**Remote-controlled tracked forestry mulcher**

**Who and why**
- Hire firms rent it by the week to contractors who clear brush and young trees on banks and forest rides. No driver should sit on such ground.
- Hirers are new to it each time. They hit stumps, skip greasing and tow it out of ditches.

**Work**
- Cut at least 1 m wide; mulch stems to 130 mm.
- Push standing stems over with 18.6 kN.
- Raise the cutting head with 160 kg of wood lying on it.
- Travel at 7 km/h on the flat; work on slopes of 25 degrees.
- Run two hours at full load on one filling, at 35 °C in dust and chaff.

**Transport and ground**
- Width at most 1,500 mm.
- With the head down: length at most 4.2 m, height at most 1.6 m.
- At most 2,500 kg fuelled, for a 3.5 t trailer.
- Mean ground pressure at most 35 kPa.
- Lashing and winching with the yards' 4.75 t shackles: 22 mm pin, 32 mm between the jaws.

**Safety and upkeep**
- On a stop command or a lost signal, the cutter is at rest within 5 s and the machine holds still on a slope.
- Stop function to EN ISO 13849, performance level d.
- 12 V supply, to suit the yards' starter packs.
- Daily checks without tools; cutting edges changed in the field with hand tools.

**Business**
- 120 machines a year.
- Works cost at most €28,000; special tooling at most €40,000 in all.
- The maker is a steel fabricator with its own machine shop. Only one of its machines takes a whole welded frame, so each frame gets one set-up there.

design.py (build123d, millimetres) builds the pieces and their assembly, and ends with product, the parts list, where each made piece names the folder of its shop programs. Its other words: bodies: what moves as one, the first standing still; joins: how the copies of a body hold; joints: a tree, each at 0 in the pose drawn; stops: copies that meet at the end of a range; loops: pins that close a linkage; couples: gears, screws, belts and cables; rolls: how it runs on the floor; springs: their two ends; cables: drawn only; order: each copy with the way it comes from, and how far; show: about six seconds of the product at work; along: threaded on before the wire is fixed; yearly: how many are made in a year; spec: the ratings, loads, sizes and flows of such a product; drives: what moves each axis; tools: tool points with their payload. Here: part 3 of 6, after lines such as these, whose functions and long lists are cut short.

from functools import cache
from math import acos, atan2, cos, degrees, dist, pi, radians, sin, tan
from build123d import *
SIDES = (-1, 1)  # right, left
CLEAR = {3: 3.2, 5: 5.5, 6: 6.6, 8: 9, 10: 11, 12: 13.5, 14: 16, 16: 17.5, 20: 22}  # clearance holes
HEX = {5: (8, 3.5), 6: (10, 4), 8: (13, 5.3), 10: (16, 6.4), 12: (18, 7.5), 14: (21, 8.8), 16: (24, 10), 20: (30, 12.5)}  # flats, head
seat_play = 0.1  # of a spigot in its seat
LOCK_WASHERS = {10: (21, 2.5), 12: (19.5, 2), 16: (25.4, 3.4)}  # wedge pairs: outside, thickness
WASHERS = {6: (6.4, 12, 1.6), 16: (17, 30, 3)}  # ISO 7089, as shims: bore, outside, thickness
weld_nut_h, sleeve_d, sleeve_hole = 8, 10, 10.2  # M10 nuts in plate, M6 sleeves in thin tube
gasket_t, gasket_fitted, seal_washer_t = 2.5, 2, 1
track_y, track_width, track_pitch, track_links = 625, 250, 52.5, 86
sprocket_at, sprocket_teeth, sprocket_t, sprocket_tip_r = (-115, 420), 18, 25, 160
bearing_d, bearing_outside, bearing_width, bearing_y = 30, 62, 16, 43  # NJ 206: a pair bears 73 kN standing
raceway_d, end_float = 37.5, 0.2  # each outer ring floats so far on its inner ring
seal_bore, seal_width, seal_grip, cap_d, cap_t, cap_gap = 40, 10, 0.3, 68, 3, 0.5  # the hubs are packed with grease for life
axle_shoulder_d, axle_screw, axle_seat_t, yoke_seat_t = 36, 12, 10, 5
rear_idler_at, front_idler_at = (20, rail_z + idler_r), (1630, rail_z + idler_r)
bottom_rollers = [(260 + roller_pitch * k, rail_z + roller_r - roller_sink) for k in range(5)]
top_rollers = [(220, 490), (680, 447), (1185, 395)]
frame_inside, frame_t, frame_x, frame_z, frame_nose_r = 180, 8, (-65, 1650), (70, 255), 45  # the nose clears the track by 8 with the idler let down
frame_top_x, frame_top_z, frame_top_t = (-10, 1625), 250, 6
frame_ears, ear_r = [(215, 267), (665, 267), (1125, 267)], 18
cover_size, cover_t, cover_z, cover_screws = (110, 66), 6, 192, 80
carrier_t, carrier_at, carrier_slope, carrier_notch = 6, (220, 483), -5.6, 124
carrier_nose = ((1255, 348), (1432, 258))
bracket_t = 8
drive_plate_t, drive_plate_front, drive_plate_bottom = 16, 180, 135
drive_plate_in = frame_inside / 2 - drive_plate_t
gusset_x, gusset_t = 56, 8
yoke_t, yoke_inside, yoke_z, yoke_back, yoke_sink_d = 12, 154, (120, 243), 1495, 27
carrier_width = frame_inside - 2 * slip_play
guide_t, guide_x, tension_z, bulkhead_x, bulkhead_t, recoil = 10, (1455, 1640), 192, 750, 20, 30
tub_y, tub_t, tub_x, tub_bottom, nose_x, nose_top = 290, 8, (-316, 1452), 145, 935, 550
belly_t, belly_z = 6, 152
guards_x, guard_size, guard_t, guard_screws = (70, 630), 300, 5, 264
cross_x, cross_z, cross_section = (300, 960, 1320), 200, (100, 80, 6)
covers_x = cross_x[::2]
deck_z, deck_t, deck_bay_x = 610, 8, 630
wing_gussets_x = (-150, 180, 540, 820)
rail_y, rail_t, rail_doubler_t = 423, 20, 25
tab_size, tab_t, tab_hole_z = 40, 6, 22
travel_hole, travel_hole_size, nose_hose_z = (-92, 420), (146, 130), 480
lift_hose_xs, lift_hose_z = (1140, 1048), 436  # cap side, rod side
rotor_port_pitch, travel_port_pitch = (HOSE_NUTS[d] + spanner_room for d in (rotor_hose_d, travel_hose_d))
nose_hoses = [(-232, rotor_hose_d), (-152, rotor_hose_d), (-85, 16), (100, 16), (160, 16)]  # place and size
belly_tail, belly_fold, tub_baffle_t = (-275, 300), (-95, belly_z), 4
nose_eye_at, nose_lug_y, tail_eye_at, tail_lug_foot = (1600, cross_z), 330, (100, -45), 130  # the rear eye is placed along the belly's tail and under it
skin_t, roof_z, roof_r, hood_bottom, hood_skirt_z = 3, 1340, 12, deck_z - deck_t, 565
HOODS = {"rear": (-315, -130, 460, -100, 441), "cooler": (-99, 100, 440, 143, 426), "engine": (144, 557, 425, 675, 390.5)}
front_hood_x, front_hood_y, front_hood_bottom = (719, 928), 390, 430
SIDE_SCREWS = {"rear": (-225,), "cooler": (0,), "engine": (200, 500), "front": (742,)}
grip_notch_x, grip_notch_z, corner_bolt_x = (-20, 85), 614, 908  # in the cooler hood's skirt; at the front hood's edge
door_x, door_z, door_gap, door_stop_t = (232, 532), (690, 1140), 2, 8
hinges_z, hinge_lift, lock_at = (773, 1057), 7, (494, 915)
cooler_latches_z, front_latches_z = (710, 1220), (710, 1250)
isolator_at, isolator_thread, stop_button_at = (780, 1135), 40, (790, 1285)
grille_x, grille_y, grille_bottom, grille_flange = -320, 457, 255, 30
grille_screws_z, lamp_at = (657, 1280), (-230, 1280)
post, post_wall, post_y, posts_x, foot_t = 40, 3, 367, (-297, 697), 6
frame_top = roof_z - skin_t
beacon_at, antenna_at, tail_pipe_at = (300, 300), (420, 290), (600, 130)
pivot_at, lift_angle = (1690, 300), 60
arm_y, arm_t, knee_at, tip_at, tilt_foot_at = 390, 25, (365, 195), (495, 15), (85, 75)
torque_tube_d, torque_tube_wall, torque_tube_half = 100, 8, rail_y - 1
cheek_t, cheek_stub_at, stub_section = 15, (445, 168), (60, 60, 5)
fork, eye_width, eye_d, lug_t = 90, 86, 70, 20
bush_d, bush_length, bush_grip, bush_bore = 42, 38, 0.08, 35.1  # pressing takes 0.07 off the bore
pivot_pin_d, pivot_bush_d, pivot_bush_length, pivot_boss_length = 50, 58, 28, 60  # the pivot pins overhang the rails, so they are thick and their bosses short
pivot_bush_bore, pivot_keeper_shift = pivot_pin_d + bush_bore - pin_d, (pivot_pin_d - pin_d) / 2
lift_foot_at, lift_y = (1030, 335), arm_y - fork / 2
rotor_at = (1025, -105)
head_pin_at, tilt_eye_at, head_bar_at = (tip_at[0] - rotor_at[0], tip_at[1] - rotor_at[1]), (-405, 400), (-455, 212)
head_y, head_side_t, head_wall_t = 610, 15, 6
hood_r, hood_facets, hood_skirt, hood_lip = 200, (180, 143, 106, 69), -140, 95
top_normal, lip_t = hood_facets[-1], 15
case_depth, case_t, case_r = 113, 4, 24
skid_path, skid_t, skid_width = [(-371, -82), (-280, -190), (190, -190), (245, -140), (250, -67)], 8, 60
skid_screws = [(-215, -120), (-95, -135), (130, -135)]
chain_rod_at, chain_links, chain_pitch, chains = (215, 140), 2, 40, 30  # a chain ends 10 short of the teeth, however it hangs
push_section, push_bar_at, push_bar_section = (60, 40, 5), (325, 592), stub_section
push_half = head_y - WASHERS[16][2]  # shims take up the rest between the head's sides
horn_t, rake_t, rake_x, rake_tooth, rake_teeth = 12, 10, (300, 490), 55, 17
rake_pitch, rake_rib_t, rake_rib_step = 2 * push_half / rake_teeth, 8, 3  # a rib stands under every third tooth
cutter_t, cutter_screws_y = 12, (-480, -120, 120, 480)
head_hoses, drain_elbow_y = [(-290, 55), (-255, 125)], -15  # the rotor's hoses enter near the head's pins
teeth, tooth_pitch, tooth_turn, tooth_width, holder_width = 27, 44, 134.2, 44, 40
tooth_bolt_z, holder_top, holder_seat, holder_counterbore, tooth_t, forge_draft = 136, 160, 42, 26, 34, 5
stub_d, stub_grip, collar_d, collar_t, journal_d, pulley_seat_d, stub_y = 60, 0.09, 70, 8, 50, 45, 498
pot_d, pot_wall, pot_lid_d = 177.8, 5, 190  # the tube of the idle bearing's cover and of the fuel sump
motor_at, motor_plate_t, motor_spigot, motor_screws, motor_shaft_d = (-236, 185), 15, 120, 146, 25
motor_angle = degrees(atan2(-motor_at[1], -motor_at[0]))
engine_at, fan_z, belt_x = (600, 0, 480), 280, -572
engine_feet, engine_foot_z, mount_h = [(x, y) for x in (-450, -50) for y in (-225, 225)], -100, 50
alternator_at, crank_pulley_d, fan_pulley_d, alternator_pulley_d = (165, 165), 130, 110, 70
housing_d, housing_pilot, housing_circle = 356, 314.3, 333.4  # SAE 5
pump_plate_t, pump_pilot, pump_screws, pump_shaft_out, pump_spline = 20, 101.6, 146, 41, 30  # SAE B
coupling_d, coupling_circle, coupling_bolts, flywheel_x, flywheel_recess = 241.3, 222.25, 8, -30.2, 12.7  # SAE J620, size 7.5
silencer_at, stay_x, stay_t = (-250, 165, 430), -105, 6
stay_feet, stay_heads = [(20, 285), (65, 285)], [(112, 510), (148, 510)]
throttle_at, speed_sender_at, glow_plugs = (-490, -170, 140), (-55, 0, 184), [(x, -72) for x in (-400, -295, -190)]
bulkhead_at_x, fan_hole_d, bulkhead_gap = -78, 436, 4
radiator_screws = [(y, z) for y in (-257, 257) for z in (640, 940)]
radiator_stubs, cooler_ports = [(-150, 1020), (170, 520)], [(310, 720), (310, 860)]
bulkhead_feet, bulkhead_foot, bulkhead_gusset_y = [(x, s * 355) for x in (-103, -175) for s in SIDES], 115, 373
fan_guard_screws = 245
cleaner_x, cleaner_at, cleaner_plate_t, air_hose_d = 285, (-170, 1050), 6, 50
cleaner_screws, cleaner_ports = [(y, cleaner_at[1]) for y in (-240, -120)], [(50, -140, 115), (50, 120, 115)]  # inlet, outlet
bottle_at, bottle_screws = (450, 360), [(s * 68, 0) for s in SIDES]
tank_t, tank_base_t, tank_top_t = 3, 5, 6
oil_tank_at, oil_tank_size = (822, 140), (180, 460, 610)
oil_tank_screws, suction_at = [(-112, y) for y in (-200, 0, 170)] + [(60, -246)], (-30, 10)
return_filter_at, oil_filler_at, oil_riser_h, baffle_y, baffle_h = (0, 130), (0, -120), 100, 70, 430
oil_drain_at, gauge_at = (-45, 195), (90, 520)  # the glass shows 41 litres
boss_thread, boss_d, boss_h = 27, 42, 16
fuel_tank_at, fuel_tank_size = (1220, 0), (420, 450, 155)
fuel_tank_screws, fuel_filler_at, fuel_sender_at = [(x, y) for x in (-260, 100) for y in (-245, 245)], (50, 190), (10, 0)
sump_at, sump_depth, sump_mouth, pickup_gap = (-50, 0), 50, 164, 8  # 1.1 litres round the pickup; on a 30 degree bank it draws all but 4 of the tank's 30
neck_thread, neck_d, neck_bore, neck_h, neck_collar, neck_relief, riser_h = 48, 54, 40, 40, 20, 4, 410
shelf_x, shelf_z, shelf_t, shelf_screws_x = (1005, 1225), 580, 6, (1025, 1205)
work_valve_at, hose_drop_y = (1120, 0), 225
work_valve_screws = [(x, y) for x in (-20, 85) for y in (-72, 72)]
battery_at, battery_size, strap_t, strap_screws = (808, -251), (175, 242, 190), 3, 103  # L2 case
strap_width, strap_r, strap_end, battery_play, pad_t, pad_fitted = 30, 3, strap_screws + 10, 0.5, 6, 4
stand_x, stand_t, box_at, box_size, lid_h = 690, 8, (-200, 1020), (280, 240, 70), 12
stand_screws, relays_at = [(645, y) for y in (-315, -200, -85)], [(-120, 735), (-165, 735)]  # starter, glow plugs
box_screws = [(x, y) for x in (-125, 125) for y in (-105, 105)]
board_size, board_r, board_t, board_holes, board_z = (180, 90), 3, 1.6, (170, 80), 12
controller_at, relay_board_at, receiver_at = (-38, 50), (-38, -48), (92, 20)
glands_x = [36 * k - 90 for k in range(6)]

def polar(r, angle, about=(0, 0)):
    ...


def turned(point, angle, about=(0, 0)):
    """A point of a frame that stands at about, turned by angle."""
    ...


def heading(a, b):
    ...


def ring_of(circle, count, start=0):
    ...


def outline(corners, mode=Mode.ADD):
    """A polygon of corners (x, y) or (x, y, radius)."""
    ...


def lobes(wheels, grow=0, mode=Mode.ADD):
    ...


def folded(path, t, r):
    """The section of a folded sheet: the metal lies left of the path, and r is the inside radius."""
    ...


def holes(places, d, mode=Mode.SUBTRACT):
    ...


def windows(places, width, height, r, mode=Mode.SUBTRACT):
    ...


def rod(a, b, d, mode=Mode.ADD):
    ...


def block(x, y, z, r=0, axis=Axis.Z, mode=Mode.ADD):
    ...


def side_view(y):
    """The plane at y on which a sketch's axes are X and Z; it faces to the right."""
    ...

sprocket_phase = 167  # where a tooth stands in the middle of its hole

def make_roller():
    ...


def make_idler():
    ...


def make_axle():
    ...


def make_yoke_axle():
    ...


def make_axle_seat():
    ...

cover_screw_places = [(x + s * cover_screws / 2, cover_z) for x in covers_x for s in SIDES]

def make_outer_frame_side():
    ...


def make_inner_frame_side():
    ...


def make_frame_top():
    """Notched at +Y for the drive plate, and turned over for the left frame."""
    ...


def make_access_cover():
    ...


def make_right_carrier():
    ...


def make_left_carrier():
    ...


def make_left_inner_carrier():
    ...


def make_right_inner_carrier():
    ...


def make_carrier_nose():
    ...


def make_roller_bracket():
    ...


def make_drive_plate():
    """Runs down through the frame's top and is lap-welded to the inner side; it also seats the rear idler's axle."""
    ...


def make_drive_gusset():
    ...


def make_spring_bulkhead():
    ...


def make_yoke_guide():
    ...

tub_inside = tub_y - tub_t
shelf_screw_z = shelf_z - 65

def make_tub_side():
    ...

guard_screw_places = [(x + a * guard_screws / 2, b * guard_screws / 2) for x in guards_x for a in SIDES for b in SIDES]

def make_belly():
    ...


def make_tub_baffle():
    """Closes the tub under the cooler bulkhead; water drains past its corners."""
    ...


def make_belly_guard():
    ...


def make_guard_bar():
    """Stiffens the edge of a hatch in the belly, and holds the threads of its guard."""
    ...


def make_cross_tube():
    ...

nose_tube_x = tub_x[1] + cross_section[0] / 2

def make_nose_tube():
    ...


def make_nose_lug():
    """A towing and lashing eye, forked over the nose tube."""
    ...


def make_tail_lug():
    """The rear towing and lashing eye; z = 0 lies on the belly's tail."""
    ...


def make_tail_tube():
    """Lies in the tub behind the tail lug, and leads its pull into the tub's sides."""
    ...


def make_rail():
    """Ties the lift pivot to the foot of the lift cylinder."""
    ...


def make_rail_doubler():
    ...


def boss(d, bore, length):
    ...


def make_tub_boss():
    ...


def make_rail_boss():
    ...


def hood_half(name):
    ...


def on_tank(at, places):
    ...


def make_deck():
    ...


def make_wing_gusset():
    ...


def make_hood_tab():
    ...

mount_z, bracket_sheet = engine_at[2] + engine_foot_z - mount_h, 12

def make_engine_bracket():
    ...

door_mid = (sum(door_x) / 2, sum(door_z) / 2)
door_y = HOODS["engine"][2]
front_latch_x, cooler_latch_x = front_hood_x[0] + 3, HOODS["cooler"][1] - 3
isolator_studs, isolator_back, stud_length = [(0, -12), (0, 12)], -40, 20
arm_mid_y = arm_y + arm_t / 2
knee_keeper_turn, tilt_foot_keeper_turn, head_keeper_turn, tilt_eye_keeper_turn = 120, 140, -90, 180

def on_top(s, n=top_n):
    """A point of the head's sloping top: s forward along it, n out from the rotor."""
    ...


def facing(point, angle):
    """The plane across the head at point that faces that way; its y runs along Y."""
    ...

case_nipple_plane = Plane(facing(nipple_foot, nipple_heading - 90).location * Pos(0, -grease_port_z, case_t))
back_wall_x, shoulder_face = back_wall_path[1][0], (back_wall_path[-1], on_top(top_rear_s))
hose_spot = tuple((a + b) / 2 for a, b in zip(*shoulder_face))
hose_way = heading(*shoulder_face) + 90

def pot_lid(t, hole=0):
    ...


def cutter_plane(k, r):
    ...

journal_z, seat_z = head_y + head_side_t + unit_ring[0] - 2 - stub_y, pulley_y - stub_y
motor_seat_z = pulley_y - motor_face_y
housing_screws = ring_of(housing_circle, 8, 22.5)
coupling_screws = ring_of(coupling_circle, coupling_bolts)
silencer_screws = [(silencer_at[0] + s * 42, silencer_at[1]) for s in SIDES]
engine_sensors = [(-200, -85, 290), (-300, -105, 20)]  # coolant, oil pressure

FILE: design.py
pump_screw_places = [(s * pump_screws / 2, 0) for s in SIDES]
plate_spigot, pump_play = 4, 0.06


@cache
def make_pump_plate():
    """z = 0 lies on the flywheel housing."""
    with BuildPart() as plate:
        with BuildSketch(Plane.XY.offset(-plate_spigot)):
            Circle(housing_d / 2)
            holes([(0, 0)], pump_pilot + pump_play)
            holes(pump_screw_places, 12)
            holes(housing_screws, CLEAR[10])
        extrude(amount=pump_plate_t)
        with BuildSketch():
            Circle(housing_d / 2 + 1)
            holes([(0, 0)], housing_pilot - seat_play)
        extrude(amount=-plate_spigot, mode=Mode.SUBTRACT)
    return plate.part


pump_x = pump_plate_t - plate_spigot
spline_x = pump_x - pump_shaft_out + pump_spline

@cache
def make_coupling():
    with BuildPart() as coupling:
        rod((flywheel_x, 0, 0), (flywheel_x + 8, 0, 0), coupling_d - seat_play)
        rod((flywheel_x, 0, 0), (spline_x, 0, 0), 90)
        with BuildSketch(Plane.YZ.offset(flywheel_x)):
            RegularPolygon(11.05, 6, major_radius=False)  # SAE B spline
            holes(coupling_screws, CLEAR[8], Mode.ADD)
        extrude(amount=40, mode=Mode.SUBTRACT)
    return coupling.part


# The pump stack's hose ends, on their elbows, and the coils of its swash plates
rotor_outlets, travel_outlets = [(210, -120 - k * rotor_port_pitch, 20) for k in (1, 0)], [(310, 110 + k * travel_port_pitch, z) for k, z in enumerate((-45, -19))]
gear_outlets, pump_inlet, case_outlet = [(600, -22, 20), (600, 22, -20)], (500, 105, 18), (100, 85, 45)  # cylinders, charge pressure
leak_inlets, motor_leak_inlet = [(250, s * 40, -85) for s in SIDES], (480, -85, -10)  # the final drives' and the rotor motor's oil joins the pumps' own in their case
pump_coil_z, pump_coils = 66, {"rotor": (160, -100), "right forward": (270, -100), "right reverse": (270, 100), "left forward": (400, -100), "left reverse": (400, 100)}
tow_screws = [(355, s * 30) for s in SIDES]  # opened, each joins the two sides of a track's loop
case_thread = (case_outlet, tuple(Vector(case_outlet) - (0, 18, 0)), boss_thread)


@cache
def make_pump_stack():
    """The rotor's pump, the two tracks' pumps back to back, and the gear pumps."""
    with BuildPart() as pump:
        with BuildSketch(Plane.YZ.offset(pump_x)):
            lobes([(pump_screws / 2, 0, 16), (0, 0, 60), (-pump_screws / 2, 0, 16), (0, 0, 60)])
            holes(pump_screw_places, CLEAR[12])
        extrude(amount=14)
        rod((pump_x - 9, 0, 0), (pump_x, 0, 0), pump_pilot)
        for x, half, high in (((pump_x + 10, 470), 54, 54), ((105, 205), 75, 70), ((220, 460), 65, 60), ((470, 585), 44, 50)):
            block(x, (-half, half), (-high, high), 20, Axis.X)
        for x, y in pump_coils.values():
            rod((x, 0, pump_coil_z), (x, y, pump_coil_z), 36)
        elbows = [
            *[(end, back, 36) for end, back in zip(rotor_outlets, (-80, -35))], (pump_inlet, 35, 42), (motor_leak_inlet, -35, 20),
            *[((x, s * y, z), back, 24) for (x, y, z), back in zip(travel_outlets, (35, 85)) for s in SIDES],
        ]
        for (x, y, z), back, d in elbows:
            rod((x + back, 0, z), (x + back, y + d / 2 * y / abs(y), z), d)
            rod((x + back, y, z), (x, y, z), d - 2)
        for x, y, z in gear_outlets:
            rod((x - 20, y, z), (x, y, z), 22)
        for x, y, z in leak_inlets:
            rod((x, y / 2, 0), (x, y / 2, z - 10), 20)
            rod((x, y / 2, z), (x, y, z), 16)
        with BuildSketch():
            with Locations(*tow_screws):
                RegularPolygon(9.5, 6, major_radius=False)
        extrude(amount=78)
        rod((case_outlet[0], 0, case_outlet[2]), case_outlet, boss_d)
        rod(*case_thread, Mode.SUBTRACT)
        rod((0, 0, 0), (80, 0, 0), 26.1, Mode.SUBTRACT)
    return pump.part


@cache
def make_pump_shaft():
    with BuildPart() as shaft:
        rod((spline_x, 0, 0), (79.9, 0, 0), 26)
        with BuildSketch(Plane.YZ.offset(spline_x)):
            RegularPolygon(11, 6, major_radius=False)
        extrude(amount=-pump_spline)
    return shaft.part


silencer_z, silencer_end, tail_pipe_d, tail_pipe_wall, tail_pipe_r = 130, 130, 45, 2.5, 90
silencer_threads = [(*(tuple(Vector(stay_x - depth, y, z) - silencer_at) for depth in (0, 10)), 8) for y, z in stay_heads]


@cache
def make_silencer():
    """Stands on the turbocharger's flange; a lug under its outlet takes the stay."""
    y = tail_pipe_at[1] - silencer_at[1]
    with BuildPart() as silencer:
        block((-55, 55), (-32, 32), (0, 10), 12)
        rod((0, 0, 0), (0, y / 2, silencer_z), 50)
        split(bisect_by=Plane.XY)
        rod((-210, y, silencer_z), (silencer_end - 40, y, silencer_z), 130)
        rod((0, y, silencer_z), (silencer_end, y, silencer_z), tail_pipe_d + 6)
        lug, z = stay_x - silencer_at[0], stay_heads[0][1] - silencer_at[2]
        block((lug - 10, lug), (y - 30, y + 30), (z - 12, z + 16))
        block((silencer_end - 45, lug), (y - 30, y + 30), (z + 10, z + 16))
        for start, end, d in silencer_threads:
            rod(start, end, d, Mode.SUBTRACT)
        rod((silencer_end - 30, y, silencer_z), (silencer_end, y, silencer_z), tail_pipe_d, Mode.SUBTRACT)
        for x, _ in silencer_screws:
            rod((x - silencer_at[0], 0, 0), (x - silencer_at[0], 0, 10), CLEAR[8], Mode.SUBTRACT)
    return silencer.part


@cache
def make_silencer_stay():
    with BuildPart() as stay:
        with BuildSketch(Plane.YZ.offset(stay_x)):
            lobes([(*p, 14) for p in stay_feet + stay_heads[::-1]])
            holes(stay_feet + stay_heads, CLEAR[8] + 1)
        extrude(amount=stay_t)
    return stay.part


tail_start = (engine_at[0] + silencer_at[0] + silencer_end - 30, tail_pipe_at[1], engine_at[2] + silencer_at[2] + silencer_z)
tail_run, tail_rise = tail_pipe_at[0] - tail_start[0], roof_z + 35 - tail_start[2]


@cache
def make_tail_pipe():
    with BuildPart() as pipe:
        with BuildLine(Plane.XZ):
            FilletPolyline((0, 0), (tail_run, 0), (tail_run, tail_rise), radius=tail_pipe_r)
        with BuildSketch(Plane.YZ):
            Circle(tail_pipe_d / 2)
            holes([(0, 0)], tail_pipe_d - 2 * tail_pipe_wall)
        sweep()
    return pipe.part


flap_pivot = (36, -4)


@cache
def make_rain_cap():
    """z = 0 is the pipe's mouth."""
    y, z = flap_pivot
    with BuildPart() as cap:
        rod((0, 0, -24), (0, 0, 0), tail_pipe_d + 5)
        block((-7, 7), (0, y + 5), (-24, -18))
        for s in SIDES:
            block(sorted((s * 4.2, s * 7)), (y - 6, y + 5), (-20, z + 5))
        rod((-7, y, z), (7, y, z), 4)
        rod((0, 0, -24), (0, 0, 0), tail_pipe_d, Mode.SUBTRACT)
    return cap.part


@cache
def make_rain_flap():
    y, z = flap_pivot
    with BuildPart() as flap:
        rod((0, 0, 0), (0, 0, 2), tail_pipe_d + 10)
        block((-4, 4), (0, y + 12), (1, 5))
        rod((-4, y, z), (4, y, z), 12)
        rod((-4, y, z), (4, y, z), 4.2, Mode.SUBTRACT)
    return flap.part


fan_world_z = engine_at[2] + fan_z
fan_guard_places = [(y, fan_world_z + z) for y, z in ring_of(2 * fan_guard_screws, 4, 45)]
horn_at, lamp_hole, overflow_hole, small_hose_d, cooler_hose_d = (-320, 1040), (-220, 1110), (300, 1060), 10, 28
intake_hole = on_tank(cleaner_at, [cleaner_ports[0][1:]])[0]


@cache
def make_cooler_bulkhead():
    """Carries the coolers, shrouds the fan, and parts the cold air from the hot across the whole hood and tub."""
    foot, wide, narrow = deck_z + 9, 380, tub_inside - 6
    with BuildPart() as bulkhead:
        with BuildSketch(Plane.YZ):
            side, top, bottom = hood_half("cooler") - skin_t - bulkhead_gap, frame_top - bulkhead_gap, belly_tail[1] + 8
            half = [(narrow, bottom, 5), (narrow, foot + 6), (narrow + 22, foot + 6), (narrow + 22, foot), (wide, foot), (wide, foot + 3), (side, foot + 3, 5), (side, top, roof_r)]
            outline(half + [(-p[0], *p[1:]) for p in half[::-1]])
            holes([(0, fan_world_z)], fan_hole_d)
            windows([(s * post_y, frame_top) for s in SIDES], post + 2 * bulkhead_gap, 2 * (post + bulkhead_gap), 5)
            windows([(s * narrow, travel_hole[1]) for s in SIDES], 80, travel_hole_size[1], 20)
            holes(radiator_screws + fan_guard_places + [horn_at], CLEAR[8])
            holes([intake_hole], air_hose_d + 12)
            holes(radiator_stubs, 48)
            holes(cooler_ports, cooler_hose_d + 12)
            holes([lamp_hole, overflow_hole], small_hose_d + 12)
        extrude(amount=skin_t)
        with BuildSketch(side_view(wide), side_view(-narrow - 22)):
            folded([(skin_t - bulkhead_foot, deck_z), (skin_t, deck_z), (skin_t, foot + 1)], skin_t, skin_t)
        extrude(amount=wide - narrow - 22)
        with BuildSketch(Plane.XY.offset(deck_z)):
            holes([(x - bulkhead_at_x, y) for x, y in bulkhead_feet], CLEAR[8], Mode.ADD)
        extrude(amount=skin_t, mode=Mode.SUBTRACT)
    return bulkhead.part


@cache
def make_bulkhead_gusset():
    with BuildPart() as gusset:
        with BuildSketch(Plane.XZ):
            toe = bulkhead_foot - skin_t - 5
            outline([(10, 0), (toe, 0), (toe, 12), (12, 330), (0, 330), (0, 10)])
        extrude(amount=skin_t / 2, both=True)
    return gusset.part


@cache
def make_fan_guard():
    """Half of a wire basket with 8 mm gaps; z = 0 lies on the bulkhead."""
    wire, gap, rim, face = 2.5, 8, 227, 52  # square wire
    rings = [(rim - k * (wire + gap), face) for k in range(19)] + [(rim, face - k * (wire + gap)) for k in range(1, 5)]
    with BuildPart() as guard:
        with BuildSketch(Plane.YZ):
            with Locations(*rings):
                Rectangle(wire, wire)
        revolve(axis=Axis.Z, revolution_arc=178)
        for turn in (92, 135, 180, 225, 266):
            with BuildSketch(Plane((0, 0, 0), x_dir=(*polar(1, turn), 0), z_dir=(*polar(1, turn - 90), 0))):
                outline([(rings[18][0], face), (rim, face), (rim, 0), (rim + 4, 0), (rim + 4, face + 4), (rings[18][0], face + 4)])
            extrude(amount=1, both=True)
        with BuildSketch():
            for turn in (135, 225):
                lobes([(*polar(rim + 4, turn), 5), (*polar(fan_guard_screws, turn), 10)])
                holes([polar(fan_guard_screws, turn)], CLEAR[8])
        extrude(amount=skin_t)
    return guard.part


radiator_depth = 110


def cooler_core(x, half, z):
    """Flat tubes with air ways between them."""
    for k in range(int(2 * half / 24)):
        block(x, (10 - half + 24 * k, 20 - half + 24 * k), z, mode=Mode.SUBTRACT)


@cache
def make_radiator():
    """x = 0 lies on the bulkhead."""
    with BuildPart() as radiator:
        block((-radiator_depth, 0), (-240, 240), (495, 1045), 8, Axis.Y)
        block((-radiator_depth + 10, 0), (-272, 272), (600, 980))
        block((-40, -24), (-232, 232), (540, 990), mode=Mode.SUBTRACT)
        rod((-24, 0, fan_world_z), (0, 0, fan_world_z), fan_hole_d, Mode.SUBTRACT)
        cooler_core((-radiator_depth, -40), 228, (545, 985))
        rod((-60, 150, 1040), (-60, 150, 1070), 50)
        for y, z in radiator_stubs:
            rod((-10, y, z), (30, y, z), 36)
        for start, end, d in radiator_threads():
            rod(start, end, d, Mode.SUBTRACT)
    return radiator.part


def radiator_threads():
    return [
        *[((0, y, z), (-20, y, z), 8) for y, z in radiator_screws + fan_guard_places],
        *[((10 - radiator_depth, y, z), (30 - radiator_depth, y, z), 8) for y, z in radiator_screws],
    ]


@cache
def make_oil_cooler():
    face = 10 - radiator_depth
    with BuildPart() as cooler:
        block((face - 75, face - 15), (-235, 235), (590, 990), 6, Axis.Y)
        cooler_core((face - 75, face - 15), 228, (630, 950))
        for s in SIDES:
            block((face - 20, face - 15), (min(s * 230, s * 272), max(s * 230, s * 272)), (615, 965))
            block((face - 20, face), (min(s * 244, s * 272), max(s * 244, s * 272)), (615, 965))
        for y, z in cooler_ports:
            rod((face - 45, 230, z), (face - 45, y + 24, z), cooler_hose_d + 6)
            rod((face - 45, y, z), (face, y, z), cooler_hose_d + 2)
        for y, z in radiator_screws:
            rod((face, y, z), (face - 20, y, z), CLEAR[8], Mode.SUBTRACT)
    return cooler.part


@cache
def make_air_cleaner():
    """x = 0 lies on its plate; the element is drawn out through the right door."""
    with BuildPart() as cleaner:
        rod((95, -190, 0), (95, 150, 0), 150)
        rod((95, -215, 0), (95, -190, 0), 160)
        for x, y, z in cleaner_ports:
            rod((95, y, 0), (95, y, z + 28), air_hose_d + 4)
            rod((95, y, z), (x, y, z), air_hose_d)
        for y, _ in cleaner_screws:
            rod((95, y - cleaner_at[0] - 15, 0), (95, y - cleaner_at[0] + 15, 0), 158)
            block((0, 30), (y - cleaner_at[0] - 15, y - cleaner_at[0] + 15), (-30, 30))
            rod((0, y - cleaner_at[0], 0), (16, y - cleaner_at[0], 0), 8, Mode.SUBTRACT)
    return cleaner.part


bottle_h, bottle_foot_t = 215, 4


@cache
def make_coolant_bottle():
    """Is read and filled at the left door."""
    with BuildPart() as bottle:
        block((-80, 80), (-25, 25), (0, bottle_foot_t), 8)
        block((-52, 52), (-38, 38), (0, bottle_h - 25), 15)
        rod((0, 0, 0), (0, 0, bottle_h), 42)
        for x, y in bottle_screws:
            rod((x, y, 0), (x, y, bottle_foot_t), CLEAR[8], Mode.SUBTRACT)
    return bottle.part


@cache
def make_horn():
    with BuildPart() as horn:
        with BuildSketch(Plane.XZ):
            outline([(4, 0), (14, 0), (14, 16), (42, 24), (42, 40, 4), (0, 44), (0, 16), (4, 16)])
        revolve(axis=Axis.Z)
    return horn.part


def tank_wall(size):
    """Two of these, turned half round, make the tank's four sides."""
    a, b = size[0] / 2, size[1] / 2
    with BuildPart() as wall:
        with BuildSketch():
            folded([(-a, -b), (a, -b), (a, b - tank_t)], tank_t, tank_t)
        extrude(amount=size[2])
    return wall.part


@cache
def make_oil_tank_wall():
    return tank_wall(oil_tank_size)


@cache
def make_gauge_wall():
    """The oil tank's rear and left sides, with the sight glass."""
    with BuildPart() as wall:
        add(tank_wall(oil_tank_size))
        with BuildSketch(Plane.YZ.offset(oil_tank_size[0] / 2)):
            holes([(-gauge_at[0], gauge_at[1])], boss_thread + 3, Mode.ADD)
        extrude(amount=-tank_t, mode=Mode.SUBTRACT)
    return wall.part


@cache
def make_tank_baffle():
    """Returning oil rises over it and sheds its air before it reaches the strainer."""
    a = oil_tank_size[0] / 2 - tank_t
    with BuildPart() as baffle:
        with BuildSketch(Plane.XZ):
            outline([(12 - a, 0), (a - 12, 0), (a, 12), (a, baffle_h), (-a, baffle_h), (-a, 12)])
        extrude(amount=tank_t / 2, both=True)
    return baffle.part


@cache
def make_tank_boss():
    """M27 x 2."""
    return boss(boss_d, boss_thread, boss_h)


def tank_fitting(height=10, ports=()):
    """Screws into a boss, which lies under z = 0."""
    with BuildPart() as fitting:
        rod((0, 0, -14), (0, 0, height), boss_thread)
        with BuildSketch():
            RegularPolygon(16, 6, major_radius=False)
        extrude(amount=10)
        for x, y, z in ports:
            rod((0, 0, z), (x, y, z), 20)
    return fitting.part


tee_length, tee_branch = 64, (35, 0, 30)


@cache
def make_return_tee():
    """On the outlet of the pumps' case: the valve bank's oil joins here on its way to cooler and filter."""
    return tank_fitting(tee_length, [tee_branch])


@cache
def make_drain_plug():
    return tank_fitting()


@cache
def make_sight_glass():
    return tank_fitting(13)


@cache
def make_fuel_tank_wall():
    return tank_wall(fuel_tank_size)


suction_thread, port_d, port_h = 64, 84, 24
filter_hole, filter_screws = 82, [(0, s * 54) for s in SIDES]


@cache
def make_oil_tank_base():
    a, b = oil_tank_size[0] / 2, oil_tank_size[1] / 2
    with BuildPart() as base:
        with BuildSketch():
            outline([(-a - 36, -b - 8, 8), (20, -b - 8), (40, -b - 28, 6), (a + 8, -b - 28, 6), (a + 8, b + 8, 4), (-a - 8, b + 8, 4), (-a - 8, b - 36), (-a - 36, b - 36, 8)])
            holes(oil_tank_screws, CLEAR[8])
            holes([suction_at], suction_thread + 4)
            holes([oil_drain_at], boss_thread + 3)
        extrude(amount=tank_base_t)
    return base.part


@cache
def make_oil_tank_top():
    with BuildPart() as top:
        with BuildSketch():
            RectangleRounded(oil_tank_size[0] + 10, oil_tank_size[1] + 10, 8)
            holes([return_filter_at], filter_hole)
            holes([oil_filler_at], neck_bore)
            holes(on_tank(return_filter_at, filter_screws), 6)
        extrude(amount=tank_top_t)
    return top.part


sender_screws, sender_flange_t, filter_flange_t = ring_of(54, 5), 3, 8  # five-hole sender flange


@cache
def make_fuel_tank_base():
    rear = fuel_tank_screws[0][0]
    with BuildPart() as base:
        with BuildSketch():
            length = fuel_tank_size[0] / 2 + 8 - rear + 20
            windows([(rear - 20 + length / 2, 0)], length, 2 * fuel_tank_screws[-1][1] + 28, 10, Mode.ADD)
            holes(fuel_tank_screws, CLEAR[6])
            holes([sump_at], sump_mouth)
        extrude(amount=tank_base_t)
    return base.part


@cache
def make_sump_wall():
    return plain_ring(pot_d - 2 * pot_wall, pot_d, sump_depth)


@cache
def make_sump_floor():
    """Water and dirt are let out at its plug, through the belly."""
    return pot_lid(tank_base_t, boss_thread + 3)


@cache
def make_fuel_tank_top():
    with BuildPart() as top:
        with BuildSketch():
            RectangleRounded(fuel_tank_size[0] + 10, fuel_tank_size[1] + 10, 8)
            holes([fuel_filler_at, fuel_sender_at], neck_bore)
            holes(on_tank(fuel_sender_at, sender_screws), 5)
        extrude(amount=tank_top_t)
    return top.part


@cache
def make_filler_neck():
    """M48 x 2 for the cap."""
    r, bore = neck_thread / 2, neck_bore / 2
    with BuildPart() as neck:
        with BuildSketch(Plane.XZ):
            start = neck_collar + neck_relief
            outline([(bore, 0), (neck_d / 2, 0), (neck_d / 2, neck_collar), (r - 1.5, neck_collar), (r - 1.5, start), (r, start), (r, neck_h - 1.5), (r - 1.5, neck_h), (bore, neck_h)])
        revolve(axis=Axis.Z)
    return neck.part


@cache
def make_filler_riser():
    return plain_ring(neck_bore, neck_thread, riser_h)


@cache
def make_oil_riser():
    return plain_ring(neck_bore, neck_thread, oil_riser_h)


@cache
def make_filler_cap():
    with BuildPart() as cap:
        with BuildSketch(Plane.XZ):
            outline([(0, 0), (neck_thread / 2, 0), (neck_thread / 2, -16), (31, -16), (31, 14, 5), (0, 14)])
        revolve(axis=Axis.Z)
    return cap.part


@cache
def make_suction_port():
    """M64 x 2 for the strainer."""
    return boss(port_d, suction_thread, port_h)


suction_drop = 62


@cache
def make_strainer():
    with BuildPart() as strainer:
        rod((0, 0, 0), (0, 0, 20), suction_thread)
        rod((0, 0, 20), (0, 0, 270), suction_thread - 4)
        rod((0, 0, -16), (0, 0, 0), port_d - 6)
        rod((0, 0, -suction_drop - 25), (0, 0, -16), 50)
        rod((0, 0, -suction_drop), (45, 0, -suction_drop), 40)
        rod((0, 0, -35), (-38, 0, -35), 12)
        block((-42, -38), (-8, 8), (-85, -27))
    return strainer.part


def filter_flange():
    lobes([(*filter_screws[1], 12), (0, 0, 52), (*filter_screws[0], 12), (0, 0, 52)])
    holes(filter_screws, CLEAR[6])


@cache
def make_return_filter():
    with BuildPart() as unit:
        with BuildSketch():
            filter_flange()
        extrude(amount=filter_flange_t)
        rod((0, 0, -260), (0, 0, 70), filter_hole - 2)
        rod((0, 0, 40), (-75, 0, 40), cooler_hose_d + 4)
    return unit.part


@cache
def make_filter_gasket():
    with BuildPart() as gasket:
        with BuildSketch():
            filter_flange()
            holes([(0, 0)], filter_hole)
        extrude(amount=gasket_t)
    return gasket.part


def sender_flange():
    Circle(35)
    holes(sender_screws, CLEAR[5])


@cache
def make_sender_gasket():
    with BuildPart() as gasket:
        with BuildSketch():
            sender_flange()
            holes([(0, 0)], neck_bore)
        extrude(amount=gasket_t)
    return gasket.part


sender_length = gasket_fitted + tank_top_t + fuel_tank_size[2] + tank_base_t + sump_depth - pickup_gap


@cache
def make_fuel_sender():
    """Level sender with the feed and return pipes, which both end in the sump."""
    with BuildPart() as sender:
        with BuildSketch():
            sender_flange()
        extrude(amount=sender_flange_t)
        rod((0, 0, -sender_length), (0, 0, 24), 34)
    return sender.part


def screw_in_sender(reach):
    with BuildPart() as sensor:
        rod((0, 0, -reach), (0, 0, 0), 12)
        with BuildSketch():
            RegularPolygon(9.5, 6, major_radius=False)
        extrude(amount=10)
        rod((0, 0, 10), (0, 0, 36), 16)
    return sensor.part


@cache
def make_sensor():
    return screw_in_sender(12)


@cache
def make_speed_sender():
    """Its tip stands 1.5 off the flywheel's ring gear."""
    return screw_in_sender(35)


shelf_half = tub_inside - WASHERS[6][2]


@cache
def make_valve_shelf():
    """Bridges the pumps, and is shimmed to the tub's sides."""
    foot = shelf_screw_z - shelf_z - 15
    with BuildPart() as shelf:
        with BuildSketch(Plane.YZ.offset(shelf_x[0])):
            folded([(shelf_half, foot), (shelf_half, shelf_t), (-shelf_half, shelf_t), (-shelf_half, foot)], shelf_t, 8)
        extrude(amount=shelf_x[1] - shelf_x[0])
        with BuildSketch(Plane.XZ):
            holes([(x, shelf_screw_z - shelf_z) for x in shelf_screws_x], CLEAR[6], Mode.ADD)
        extrude(amount=tub_inside, both=True, mode=Mode.SUBTRACT)
        with BuildSketch():
            holes(valve_screw_places, 6, Mode.ADD)
            windows([(x, s * (hose_drop_y - 10)) for x in lift_hose_xs for s in SIDES], 44, 55, 15, Mode.ADD)
        extrude(amount=shelf_t, mode=Mode.SUBTRACT)
    return shelf.part


valve_screw_places = on_tank(work_valve_at, work_valve_screws)
valve_z, valve_foot_t = shelf_z + shelf_t, 8


def valve_coils(places, z):
    for x, y in places:
        rod((x, y, z), (x, y, z + 62), 38)
        rod((x, y, z + 62), (x, y, z + 76), 18)


work_front_ports = [(116, -36, 66), (116, 5, 100), (116, 0, 25), (116, 42, 42)]  # supply, charge pressure, tilt
work_side_ports = [(x - work_valve_at[0], 74, 55) for x in lift_hose_xs] + [(x, 74, 100) for x in (-42, -78)]  # on both sides, from one valve each: lift, brake release, high range
work_tank_port = (10, 74, 100)
*coil_places, hand_pump_at = [(48 * k - 70, s * 25) for k in range(4) for s in SIDES]
work_coils = dict(zip(("high range", "float", "lift", "lower", "tilt up", "tilt down", "brake release"), coil_places))
valve_sensors = [(60, -58, 100), (60, -58, 65)]  # temperature in the return gallery, charge pressure


@cache
def make_work_valve():
    """Its hand pump frees the track brakes for towing; they shut again when its knob is turned back."""
    with BuildPart() as valve:
        block((-35, 100), (-84, 84), (0, valve_foot_t), 8)
        block((-95, 100), (-58, 58), (0, 120), 4)
        valve_coils(work_coils.values(), 120)
        for low, high, d in ((120, 150, 30), (150, 185, 12), (185, 200, 40)):
            rod((*hand_pump_at, low), (*hand_pump_at, high), d)
        for x, y, z in work_front_ports:
            rod((0, y, z), (x, y, z), 20)
        for x, y, z in [work_tank_port] + [(x, s * y, z) for x, y, z in work_side_ports for s in SIDES]:
            rod((x, 0, z), (x, y, z), 20)
        for x, y in work_valve_screws:
            rod((x, y, 0), (x, y, valve_foot_t), CLEAR[6], Mode.SUBTRACT)
        for x, y, z in valve_sensors:
            rod((x, y, z), (x, y + 16, z), 12, Mode.SUBTRACT)
    return valve.part


battery_poles = [(-55, -90), (-55, 90)]


@cache
def make_battery():
    a, b, h = battery_size[0] / 2, battery_size[1] / 2, battery_size[2]
    with BuildPart() as battery:
        block((-a, a), (-b, b), (0, h), 6, Axis.Y)
        for x, y in battery_poles:
            block((-a, x + 25), (y - 31, y + 31), (h - 22, h), mode=Mode.SUBTRACT)
            rod((x, y, h - 22), (x, y, h - 2), 18)
    return battery.part


@cache
def make_battery_stop():
    with BuildPart() as stop:
        with BuildSketch(Plane.XZ):
            outline([(-60, 0), (60, 0), (60, 30, 8), (-60, 30, 8)])
        extrude(amount=-tab_t)
    return stop.part


strap_inside = (battery_size[0] + 2 * battery_play, battery_size[2] + pad_fitted)


@cache
def make_battery_pad():
    with BuildPart() as pad:
        block((-75, 75), (-strap_width / 2, strap_width / 2), (-pad_t, 0))
    return pad.part


@cache
def make_battery_strap():
    a, h = strap_inside[0] / 2, strap_inside[1]
    with BuildPart() as strap:
        with BuildSketch(Plane.XZ):
            folded([(-strap_end, 0), (-a, 0), (-a, h), (a, h), (a, 0), (strap_end, 0)], strap_t, strap_r)
        extrude(amount=strap_width / 2, both=True)
        with BuildSketch():
            holes([(s * strap_screws, 0) for s in SIDES], CLEAR[8], Mode.ADD)
        extrude(amount=strap_t, mode=Mode.SUBTRACT)
    return strap.part


box_screw_places = on_tank(box_at, box_screws)


@cache
def make_box_stand():
    """Stands across the bay ahead of the right door, and leaves the way to the engine free; its window opens on the battery's poles."""
    with BuildPart() as stand:
        with BuildSketch(side_view(box_at[0])):
            folded([(deck_bay_x, deck_z), (stand_x, deck_z), (stand_x, box_at[1] + box_size[1] / 2)], stand_t, 12)
        extrude(amount=box_size[0] / 2, both=True)
        with BuildSketch(Plane.YZ.offset(stand_x)):
            holes(box_screw_places, CLEAR[6], Mode.ADD)
            holes(relays_at, 6, Mode.ADD)
            windows([(box_at[0], 830)], 190, 110, 20, Mode.ADD)
        extrude(amount=-stand_t, mode=Mode.SUBTRACT)
        with BuildSketch(Plane.XY.offset(deck_z)):
            holes(stand_screws, CLEAR[8], Mode.ADD)
        extrude(amount=stand_t, mode=Mode.SUBTRACT)
    return stand.part


board_screws = [(a * board_holes[0] / 2, b * board_holes[1] / 2) for a in SIDES for b in SIDES]
board_screw_places = on_tank(controller_at, board_screws) + on_tank(relay_board_at, board_screws)
receiver_screws, gland_z = [(receiver_at[0], receiver_at[1] + s * 58) for s in SIDES], 42


@cache
def make_control_box():
    """Die-cast box; z points out of its mouth."""
    a, b, h = box_size[0] / 2, box_size[1] / 2, box_size[2]
    with BuildPart() as box:
        block((-a, a), (-b, b), (0, h), 12)
        block((4 - a, a - 4), (4 - b, b - 4), (4, h), 8, mode=Mode.SUBTRACT)
        for x, y in box_screws:
            block((x - 9 - 3 * (x < 0), x + 9 + 3 * (x > 0)), (y - 7 - 5 * (y < 0), y + 7 + 5 * (y > 0)), (0, h), 5)
        for x, y in board_screw_places + receiver_screws:
            rod((x, y, 0), (x, y, board_z), 7)
        for start, end, d in control_box_threads():
            rod(start, end, d, Mode.SUBTRACT)
    return box.part


def control_box_threads():
    b, h = box_size[1] / 2, box_size[2]
    return [
        *[((x, y, 0), (x, y, 16), 6) for x, y in box_screws],
        *[((x, y, h), (x, y, h - 16), 5) for x, y in box_screws],
        *[((x, y, board_z), (x, y, 2), 3) for x, y in board_screw_places + receiver_screws],
        *[((x, -b, gland_z), (x, 4 - b, gland_z), 20) for x in glands_x],
    ]


@cache
def make_control_lid():
    a, b = box_size[0] / 2, box_size[1] / 2
    with BuildPart() as lid:
        block((-a, a), (-b, b), (0, lid_h), 12)
        block((26 - a, a - 26), (4 - b, b - 4), (0, lid_h - 3), 8, mode=Mode.SUBTRACT)
        for x, y in box_screws:
            rod((x, y, 0), (x, y, lid_h), CLEAR[5], Mode.SUBTRACT)
    return lid.part


@cache
def make_gland():
    with BuildPart() as gland:
        rod((0, 0, -7), (0, 0, 0), 20)
        with BuildSketch():
            RegularPolygon(12, 6, major_radius=False)
        extrude(amount=6)
        rod((0, 0, 6), (0, 0, 26), 23)
        rod((0, 0, -7), (0, 0, 26), 13, Mode.SUBTRACT)
    return gland.part


def board():
    with BuildPart() as part:
        with BuildSketch():
            RectangleRounded(*board_size, board_r)
            holes(board_screws, CLEAR[3])
        extrude(amount=board_t)
    return part.part


@cache
def make_controller_board():
    return board()


@cache
def make_relay_board():
    return board()


@cache
def make_receiver():
    with BuildPart() as receiver:
        block((-28, 28), (-64, 64), (0, 2), 5)
        block((-28, 28), (-50, 50), (0, 26), 5)
        for s in SIDES:
            rod((0, s * 58, 0), (0, s * 58, 2), CLEAR[3], Mode.SUBTRACT)
    return receiver.part


@cache
def make_grommet(hose_d, wall):
    r = hose_d / 2
    with BuildPart() as grommet:
        with BuildSketch(Plane.XZ):
            outline([(r + 1, 3), (r + 9, 3, 2), (r + 9, 0), (r + 6, 0), (r + 6, -wall), (r + 7.2, -wall), (r + 7.2, -wall - 1.5), (r + 5, -wall - 5), (r + 1, -wall - 5)])
        revolve(axis=Axis.Z)
    return grommet.part


# ---------------------------------------------------------------- standard parts


def shank(d, length):
    rod((0, 0, -length), (0, 0, 0), d)


def socket(flats, top, depth):
    with BuildSketch(Plane.XY.offset(top)) as hexagon:
        RegularPolygon(flats / 2, 6, major_radius=False)
    extrude(hexagon.sketch, amount=-depth, mode=Mode.SUBTRACT)


@cache
def make_hex_bolt(d, length):
    with BuildPart() as bolt:
        with BuildSketch():
            RegularPolygon(HEX[d][0] / 2, 6, major_radius=False)
        extrude(amount=HEX[d][1])
        shank(d, length)
    return bolt.part


@cache
def make_cap_screw(d, length):
    head, flats = {5: (8.5, 4), 12: (18, 10), 16: (24, 14)}[d]
    with BuildPart() as screw:
        rod((0, 0, 0), (0, 0, d), head)
        shank(d, length)
        socket(flats, d, 0.55 * d)
    return screw.part


@cache
def make_button_screw(d, length):
    head, high, flats = {3: (5.7, 1.65, 2), 5: (9.5, 2.75, 3), 6: (10.5, 3.3, 4)}[d]
    with BuildPart() as screw:
        with BuildSketch(Plane.XZ):
            outline([(0, 0), (head / 2, 0), (head / 2, high * 0.3), (head * 0.36, high * 0.8), (head * 0.22, high), (0, high)])
        revolve(axis=Axis.Z)
        shank(d, length)
        socket(flats, high, high * 0.6)
    return screw.part


@cache
def make_countersunk_screw(d, length):
    with BuildPart() as screw:
        with BuildSketch(Plane.XZ):
            outline([(0, 0), (1.12 * d, 0), (d / 2, -0.62 * d), (d / 2, -length), (0, -length)])
        revolve(axis=Axis.Z)
        socket(8, 0, 4.5)
    return screw.part


@cache
def make_nut(d):
    """Nylon-insert nut."""
    with BuildPart() as nut:
        with BuildSketch():
            RegularPolygon(HEX[d][0] / 2, 6, major_radius=False)
        extrude(amount=0.9 * d)
        rod((0, 0, 0), (0, 0, 1.2 * d), 1.35 * d)
        rod((0, 0, 0), (0, 0, 1.2 * d), d, Mode.SUBTRACT)
    return nut.part


@cache
def make_weld_nut():
    with BuildPart() as nut:
        with BuildSketch():
            RectangleRounded(17, 17, 1)
            holes([(0, 0)], 10)
        extrude(amount=weld_nut_h)
    return nut.part


def plain_ring(inside, outside, height):
    with BuildPart() as ring:
        with BuildSketch():
            Circle(outside / 2)
            holes([(0, 0)], inside)
        extrude(amount=height)
    return ring.part


@cache
def make_sleeve():
    return plain_ring(6, sleeve_d, post)


@cache
def make_lock_washer(d):
    return plain_ring(d + 1, *LOCK_WASHERS[d])


@cache
def make_seal_washer(d):
    return plain_ring(d + 0.2, d + 4, seal_washer_t)


@cache
def make_inner_ring():
    return plain_ring(bearing_d, raceway_d, bearing_width)


@cache
def make_outer_ring():  # with its rollers
    return plain_ring(raceway_d + 0.04, bearing_outside, bearing_width)


@cache
def make_wheel_seal():
    """Its rubber-covered case and sleeve are pressed on; the lips between them are not drawn."""
    return plain_ring(seal_bore - seal_grip, bearing_outside + seal_grip, seal_width)


@cache
def make_shim(d):
    return plain_ring(*WASHERS[d])


@cache
def make_grease_nipple():
    with BuildPart() as nipple:
        shank(10, 5.5)
        with BuildSketch():
            RegularPolygon(5.5, 6, major_radius=False)
        extrude(amount=3)
        rod((0, 0, 3), (0, 0, 10), 6.5)
    return nipple.part


@cache
def make_long_nipple():
    body = 27
    with BuildPart() as nipple:
        shank(6, 6)
        with BuildSketch():
            RegularPolygon(4.5, 6, major_radius=False)
        extrude(amount=body)
        rod((0, 0, body), (0, 0, body + 7), 6.5)
    return nipple.part


@cache
def make_angle_nipple():
    with BuildPart() as nipple:
        shank(10, 5.5)
        block((-5.5, 5.5), (-5.5, 5.5), (0, 11), 2)
        rod((0, 0, 7), (0, 15, 7), 6.5)
    return nipple.part


# ---------------------------------------------------------------- where the copies stand

X, Y, Z = Vector(1, 0, 0), Vector(0, 1, 0), Vector(0, 0, 1)


def along(point, way, x=None):
    """A place whose z points that way."""
    return Plane(point, x_dir=x, z_dir=way).location


def at_side(point, y, angle=0):
    """A place given in side view, raised by angle about Y."""
    return Pos(point[0], y, point[1]) * Rot(0, -angle, 0)


def outward(point, y):
    """On a side face at y, with z pointing away from the middle."""
    return along((point[0], y, point[1]), Y * y, X)


def on_track(point, s, e, offset):
    """On a face of track unit s that lies offset from its middle and looks toward e."""
    return along((point[0], s * track_y + e * offset, point[1]), Y * e, X)


def upright(places, z):
    return [Pos(x, y, z) for x, y in places]


def flipped(s):
    return Rot(90 - 90 * s, 0, 0)


def on_washer(d):
    return Pos(0, 0, LOCK_WASHERS[d][1])


def pin_place(point, y, turn):
    x, z = polar(1, turn + 90)
    return along((point[0], y, point[1]), Y * y, Vector(x, 0, z).cross(Y * y))


tail_place = at_side(belly_tail, 0, heading(belly_tail, belly_fold)) * Pos(tail_eye_at[0], 0, 0)

# Track units: the rollers, then the rear idlers, then the front idlers
rollers = [(at, s) for s in SIDES for at in bottom_rollers + top_rollers]
wheels = rollers + [(at, s) for at in (rear_idler_at, front_idler_at) for s in SIDES]
fixed_wheels, front_idlers = wheels[:-2], wheels[-2:]
drive_places = [on_track(sprocket_at, s, -s, 0) * Rot(0, 0, 90 - 90 * s) for s in SIDES]
sprocket_places = [at_side(sprocket_at, s * track_y, sprocket_phase) * Rot(90 * s, 0, 0) for s in SIDES]
tensioner_places = [along((bulkhead_x + bulkhead_t, s * track_y, tension_z), X, Z * -s) for s in SIDES]
frame_half = frame_inside / 2
axle_seats = [(at, s, e) for s in SIDES for e in (s, -s) for at in bottom_rollers + [rear_idler_at] * (e == s)]

# Lift frame and head
arm_place = at_side(pivot_at, 0, lift_angle)
head_place = arm_place * at_side(rotor_at, 0)
knee, tip, tilt_foot = (turned(p, lift_angle, pivot_at) for p in (knee_at, tip_at, tilt_foot_at))
rotor_centre = turned(rotor_at, lift_angle, pivot_at)
tilt_eye, motor_centre = (turned(p, lift_angle, rotor_centre) for p in (tilt_eye_at, motor_at))
lift_heading, tilt_heading = heading(lift_foot_at, knee), heading(tilt_foot, tilt_eye)
lug_y, lug_face = (fork + lug_t) / 2, fork / 2 + lug_t
pivot_pin_places = [pin_place(pivot_at, s * (rail_y + rail_t + rail_doubler_t), 0) for s in SIDES]
pin_places = [
    *[arm_place * pin_place(knee_at, s * (arm_y + arm_t), knee_keeper_turn) for s in SIDES],
    *[head_place * pin_place(head_pin_at, s * (arm_mid_y + lug_face), head_keeper_turn) for s in SIDES],
    arm_place * pin_place(tilt_foot_at, lug_face, tilt_foot_keeper_turn),
    head_place * pin_place(tilt_eye_at, lug_face, tilt_eye_keeper_turn),
]
long_pin_places = [pin_place(lift_foot_at, s * (rail_y + rail_t), 180) for s in SIDES]

keeper_places = [at * Pos(0, pivot_keeper_shift, 0) for at in pivot_pin_places] + pin_places + long_pin_places
pivot_boss_places = [arm_place * along((0, s * torque_tube_half, 0), Y * -s, X) for s in SIDES]
tip_boss_places = [arm_place * along((tip_at[0], s * (arm_mid_y + eye_width / 2), tip_at[1]), Y * -s, X) for s in SIDES]
pivot_bush_places = [at * end for at in pivot_boss_places for end in (Pos(0, 0, pivot_boss_length - pivot_bush_length), Pos())]
bush_places = [at * end for at in tip_boss_places for end in (Pos(0, 0, eye_width - bush_length), Pos())]
head_face = head_y + head_side_t
top_place = head_place * facing(on_top(0), top_normal).location
cutter_places = [head_place * cutter_plane(k, hood_r).location for k in (0, 1)]
# The teeth stand on two mirrored helices, so that the rotor has no rocking couple; the middle one balances the others
half_teeth = teeth // 2
middle_turn = (half_teeth + 1) / 2 * tooth_turn + 180
holder_places = [head_place * at_side((0, 0), k * tooth_pitch, abs(k) * tooth_turn or middle_turn) for k in range(-half_teeth, half_teeth + 1)]
tooth_screw_places = [at * along((-holder_seat, 0, tooth_bolt_z), -X) for at in holder_places]
cutter_bolt_places = [at * Pos(0, y, head_wall_t) for at in cutter_places for y in cutter_screws_y]
skid_bolt_places = [head_place * outward(p, s * (head_face + skid_t)) for s in SIDES for p in skid_screws]
chain_ys = [(k - (chains - 1) / 2) * chain_pitch for k in range(chains)]
hanger_ys = [y + chain_pitch / 2 for y in chain_ys[1:-1:2]]
rake_rib_ys = [k * rake_pitch for k in range(-(rake_teeth // 2), rake_teeth // 2 + 1) if k % rake_rib_step == 0]
flap_place = head_place * Pos(-hood_r - head_wall_t, 0, 0)
stub_places = [head_place * outward((0, 0), s * stub_y) for s in SIDES]
bearing_places = [head_place * outward((0, 0), s * head_face) for s in SIDES]
shield_place = bearing_places[1] * Rot(0, 0, 180)
case_nipple_place = head_place * Pos(0, -head_face, 0) * case_nipple_plane.location
motor_plate_place = head_place * at_side(motor_at, -head_face, motor_angle)
motor_place = motor_plate_place * Pos(0, -motor_plate_t, 0) * Rot(90, 0, 0)
pulley_places = [stub_places[0] * Pos(0, 0, seat_z), motor_place * Pos(0, 0, motor_seat_z)]
lid_y = -head_face - case_depth
push_y = push_half - push_section[1] / 2
shoulder_place = head_place * facing(hose_spot, hose_way).location

# Engine bay
engine_place = Pos(*engine_at)
silencer_place = engine_place * Pos(*silencer_at)
alternator_place = engine_place * Pos(0, *alternator_at)
fan_place = engine_place * Pos(0, 0, fan_z)
oil_floor, fuel_floor = deck_z + tank_base_t, cross_z + cross_section[1] / 2 + tank_base_t
oil_top = Pos(*oil_tank_at, oil_floor + oil_tank_size[2] + tank_top_t)
fuel_top = Pos(*fuel_tank_at, fuel_floor + fuel_tank_size[2] + tank_top_t)
under_top = Pos(0, 0, -tank_top_t)
filter_place, sender_place = oil_top * Pos(*return_filter_at, gasket_fitted), fuel_top * Pos(*fuel_sender_at, gasket_fitted)
neck_places = [oil_top * Pos(*oil_filler_at, oil_riser_h), fuel_top * Pos(*fuel_filler_at, riser_h)]
suction_place = Pos(*on_tank(oil_tank_at, [suction_at])[0], deck_z - port_h)
sump_place = Pos(*fuel_tank_at, fuel_floor - tank_base_t - sump_depth) * Pos(*sump_at)
boss_places = [
    along((*on_tank(oil_tank_at, [oil_drain_at])[0], deck_z), -Z, X),
    sump_place * along((0, 0, -tank_base_t), -Z, X),
    along((oil_tank_at[0] - oil_tank_size[0] / 2, oil_tank_at[1] + gauge_at[0], oil_floor + gauge_at[1]), -X),
]
*plug_places, gauge_place = (at * Pos(0, 0, boss_h) for at in boss_places)
tee_place = engine_place * along(case_outlet, Y, -Z)
throttle_place, speed_sender_place = engine_place * along(throttle_at, -Y), engine_place * Pos(*speed_sender_at)
rain_cap_place, cleaner_place = Pos(*tail_pipe_at, tail_start[2] + tail_rise), Pos(cleaner_x, *cleaner_at)
work_valve_place = Pos(*work_valve_at, valve_z)
sensor_places = [
    *[engine_place * along(at, -Y) for at in engine_sensors],
    *[work_valve_place * along(at, -Y) for at in valve_sensors],
]
horn_place = along((bulkhead_at_x, *horn_at), -X)
box_place, *relay_places = (along((stand_x - stand_t, *at), -X, -Y) for at in [box_at, *relays_at])
gland_places = [box_place * along((x, -box_size[1] / 2, gland_z), -Y) for x in glands_x]

# Enclosure
hood_tabs = [(x, s, hood_half(name)) for name, places in SIDE_SCREWS.items() for x in places for s in SIDES]
hinge_places = [Pos(door_x[0], s * (door_y + hinge_lift), z) * flipped(-s) for s in SIDES for z in hinges_z]
lock_places = [outward(lock_at, s * door_y) for s in SIDES]
door_stop_at = (door_x[1], door_mid[1])
cooler_latch_places = [Pos(cooler_latch_x, s * HOODS["cooler"][2], z) * flipped(s) for s in SIDES for z in cooler_latches_z]
front_latch_places = [Pos(front_latch_x, s * front_hood_y, z) * Rot(0, 0, 180) * flipped(-s) for s in SIDES for z in front_latches_z]
lamp_place = along((grille_x, *lamp_at), -X)
isolator_place = outward(isolator_at, -front_hood_y) * Rot(0, 0, -60)
stop_button_place = outward(stop_button_at, front_hood_y)
beacon_place, antenna_place = upright([beacon_at, antenna_at], roof_z)
behind_panel = Pos(0, 0, -skin_t) * flipped(-1)
nose_grommets = {d: [along((tub_x[1], y, nose_hose_z), X) for y, size in nose_hoses if size == d] for d in (16, 28)}
head_grommets = [head_place * along((back_wall_x, y, z), -X) for y, z in head_hoses]
elbow_place = shoulder_place * Pos(0, drain_elbow_y)
fuse_place = isolator_place * Pos(*isolator_studs[1], isolator_back) * flipped(-1)

if __name__ == "__main__":
    assembly = Compound(children=[
        make_belly(),  # Belly-1
        *[Pos(0, s * (tub_y - tub_t / 2), 0) * make_tub_side() for s in SIDES],  # Tub side
        *[Pos(x, 0, cross_z) * make_cross_tube() for x in cross_x],  # Cross tube
        Pos(nose_tube_x, 0, cross_z) * make_nose_tube(),  # Nose tube-1
        *[Pos(0, s * nose_lug_y, 0) * make_nose_lug() for s in SIDES],  # Nose lug
        tail_place * make_tail_lug(),  # Tail lug-1
        tail_place * Pos(0, 0, belly_t + stub_section[1] / 2) * make_tail_tube(),  # Tail tube-1
        *[Pos(0, s * (rail_y + rail_t / 2), 0) * make_rail() for s in SIDES],  # Rail
        *[at_side(pivot_at, s * (rail_y + rail_t + rail_doubler_t / 2)) * make_rail_doubler() for s in SIDES],  # Rail doubler
        *[outward(lift_foot_at, s * tub_y) * make_tub_boss() for s in SIDES],  # Tub boss
        *[outward(lift_foot_at, s * arm_y) * make_rail_boss() for s in SIDES],  # Rail boss
        Pos(0, 0, deck_z) * make_deck(),  # Deck-1
        Pos(bulkhead_at_x, 0, 0) * make_tub_baffle(),  # Tub baffle-1
        *[Pos(x, s * tub_y, hood_bottom) * Rot(0, 0, 90 - 90 * s) * make_wing_gusset() for s in SIDES for x in wing_gussets_x],  # Wing gusset
        *[Pos(x, s * (half - skin_t), deck_z) * Rot(90, 0, 0) * Rot(0, 90 + 90 * s, 0) * make_hood_tab() for x, s, half in hood_tabs],  # Hood tab
        *[Pos(corner_bolt_x, s * (front_hood_y - skin_t), hood_bottom) * Rot(-90, 0, 0) * Rot(0, 90 - 90 * s, 0) * make_hood_tab() for s in SIDES],  # Corner tab
        *[Pos(*battery_at, deck_z) * Rot(0, 0, turn) * Pos(0, battery_size[1] / 2 + battery_play, 0) * make_battery_stop() for turn in (0, 180)],  # Battery stop
        *[Pos(engine_at[0] + x, y, mount_z) * Rot(0, 0, 180 * (y < 0)) * make_engine_bracket() for x, y in engine_feet],  # Engine bracket
        *[Pos(x, 0, belly_z) * make_belly_guard() for x in guards_x],  # Belly guard
        *[along((x, y, belly_z - guard_t), -Z) * make_hex_bolt(10, 25) for x, y in guard_screw_places],  # Guard bolt
        *[Pos(x + s * guard_screws / 2, 0, belly_z + belly_t) * make_guard_bar() for x in guards_x for s in SIDES],  # Guard bar
        *[Pos(0, s * (track_y + frame_half + frame_t / 2), 0) * make_outer_frame_side() for s in SIDES],  # Outer frame side
        *[Pos(0, s * (track_y - frame_half - frame_t / 2), 0) * make_inner_frame_side() for s in SIDES],  # Inner frame side
        *[Pos(0, s * track_y, frame_top_z - frame_top_t / 2) * flipped(-s) * make_frame_top() for s in SIDES],  # Frame top
        *[Pos(bulkhead_x, s * track_y, tension_z) * make_spring_bulkhead() for s in SIDES],  # Spring bulkhead
        *[Pos(0, s * track_y + e * (frame_half - guide_t / 2), yoke_z[0]) * make_yoke_guide() for s in SIDES for e in SIDES],  # Yoke guide
        *[at_side(at, s * track_y + e * (frame_half - axle_seat_t / 2)) * make_axle_seat() for at, s, e in axle_seats],  # Axle seat
        *[Pos(0, s * (track_y - drive_plate_in - drive_plate_t / 2), 0) * make_drive_plate() for s in SIDES],  # Drive plate
        *[Pos(gusset_x, s * track_y, frame_top_z) * Rot(0, 0, 90 + 90 * s) * make_drive_gusset() for s in SIDES],  # Drive gusset
        Pos(0, -track_y, 0) * make_right_carrier(),  # Right carrier-1
        Pos(0, -track_y, 0) * make_right_inner_carrier(),  # Right inner carrier-1
        Pos(0, track_y, 0) * make_left_carrier(),  # Left carrier-1
        Pos(0, track_y, 0) * make_left_inner_carrier(),  # Left inner carrier-1
        *[at_side(carrier_nose[0], s * track_y, heading(*carrier_nose)) * make_carrier_nose() for s in SIDES],  # Carrier nose
        *[at_side(at, s * track_y + e * (carrier_width + bracket_t) / 2, carrier_slope) * make_roller_bracket() for s in SIDES for at in top_rollers for e in SIDES],  # Roller bracket
        *[on_track(at, s, e, frame_half + frame_t) * make_hex_bolt(10, 25) for s in SIDES for at in frame_ears for e in SIDES],  # Carrier bolt
        *[on_track(at, s, e, carrier_width / 2 - carrier_t - weld_nut_h) * make_weld_nut() for s in SIDES for at in frame_ears for e in SIDES],  # Carrier nut
        *[on_track((x, cover_z), s, s, frame_half + frame_t) * Rot(0, 0, 90 + 90 * s) * make_access_cover() for s in SIDES for x in covers_x],  # Access cover
        *[on_track(at, s, s, frame_half + frame_t + cover_t) * make_hex_bolt(8, 16) for s in SIDES for at in cover_screw_places],  # Cover bolt
        *[on_track(at, s, 1, 0) * make_roller() for at, s in rollers],  # Roller
        *[on_track(at, s, 1, 0) * make_idler() for at, s in wheels[len(rollers) :]],  # Idler
        *[on_track(at, s, 1, 0) * make_axle() for at, s in fixed_wheels],  # Axle
        *[on_track(at, s, 1, 0) * make_yoke_axle() for at, s in front_idlers],  # Yoke axle
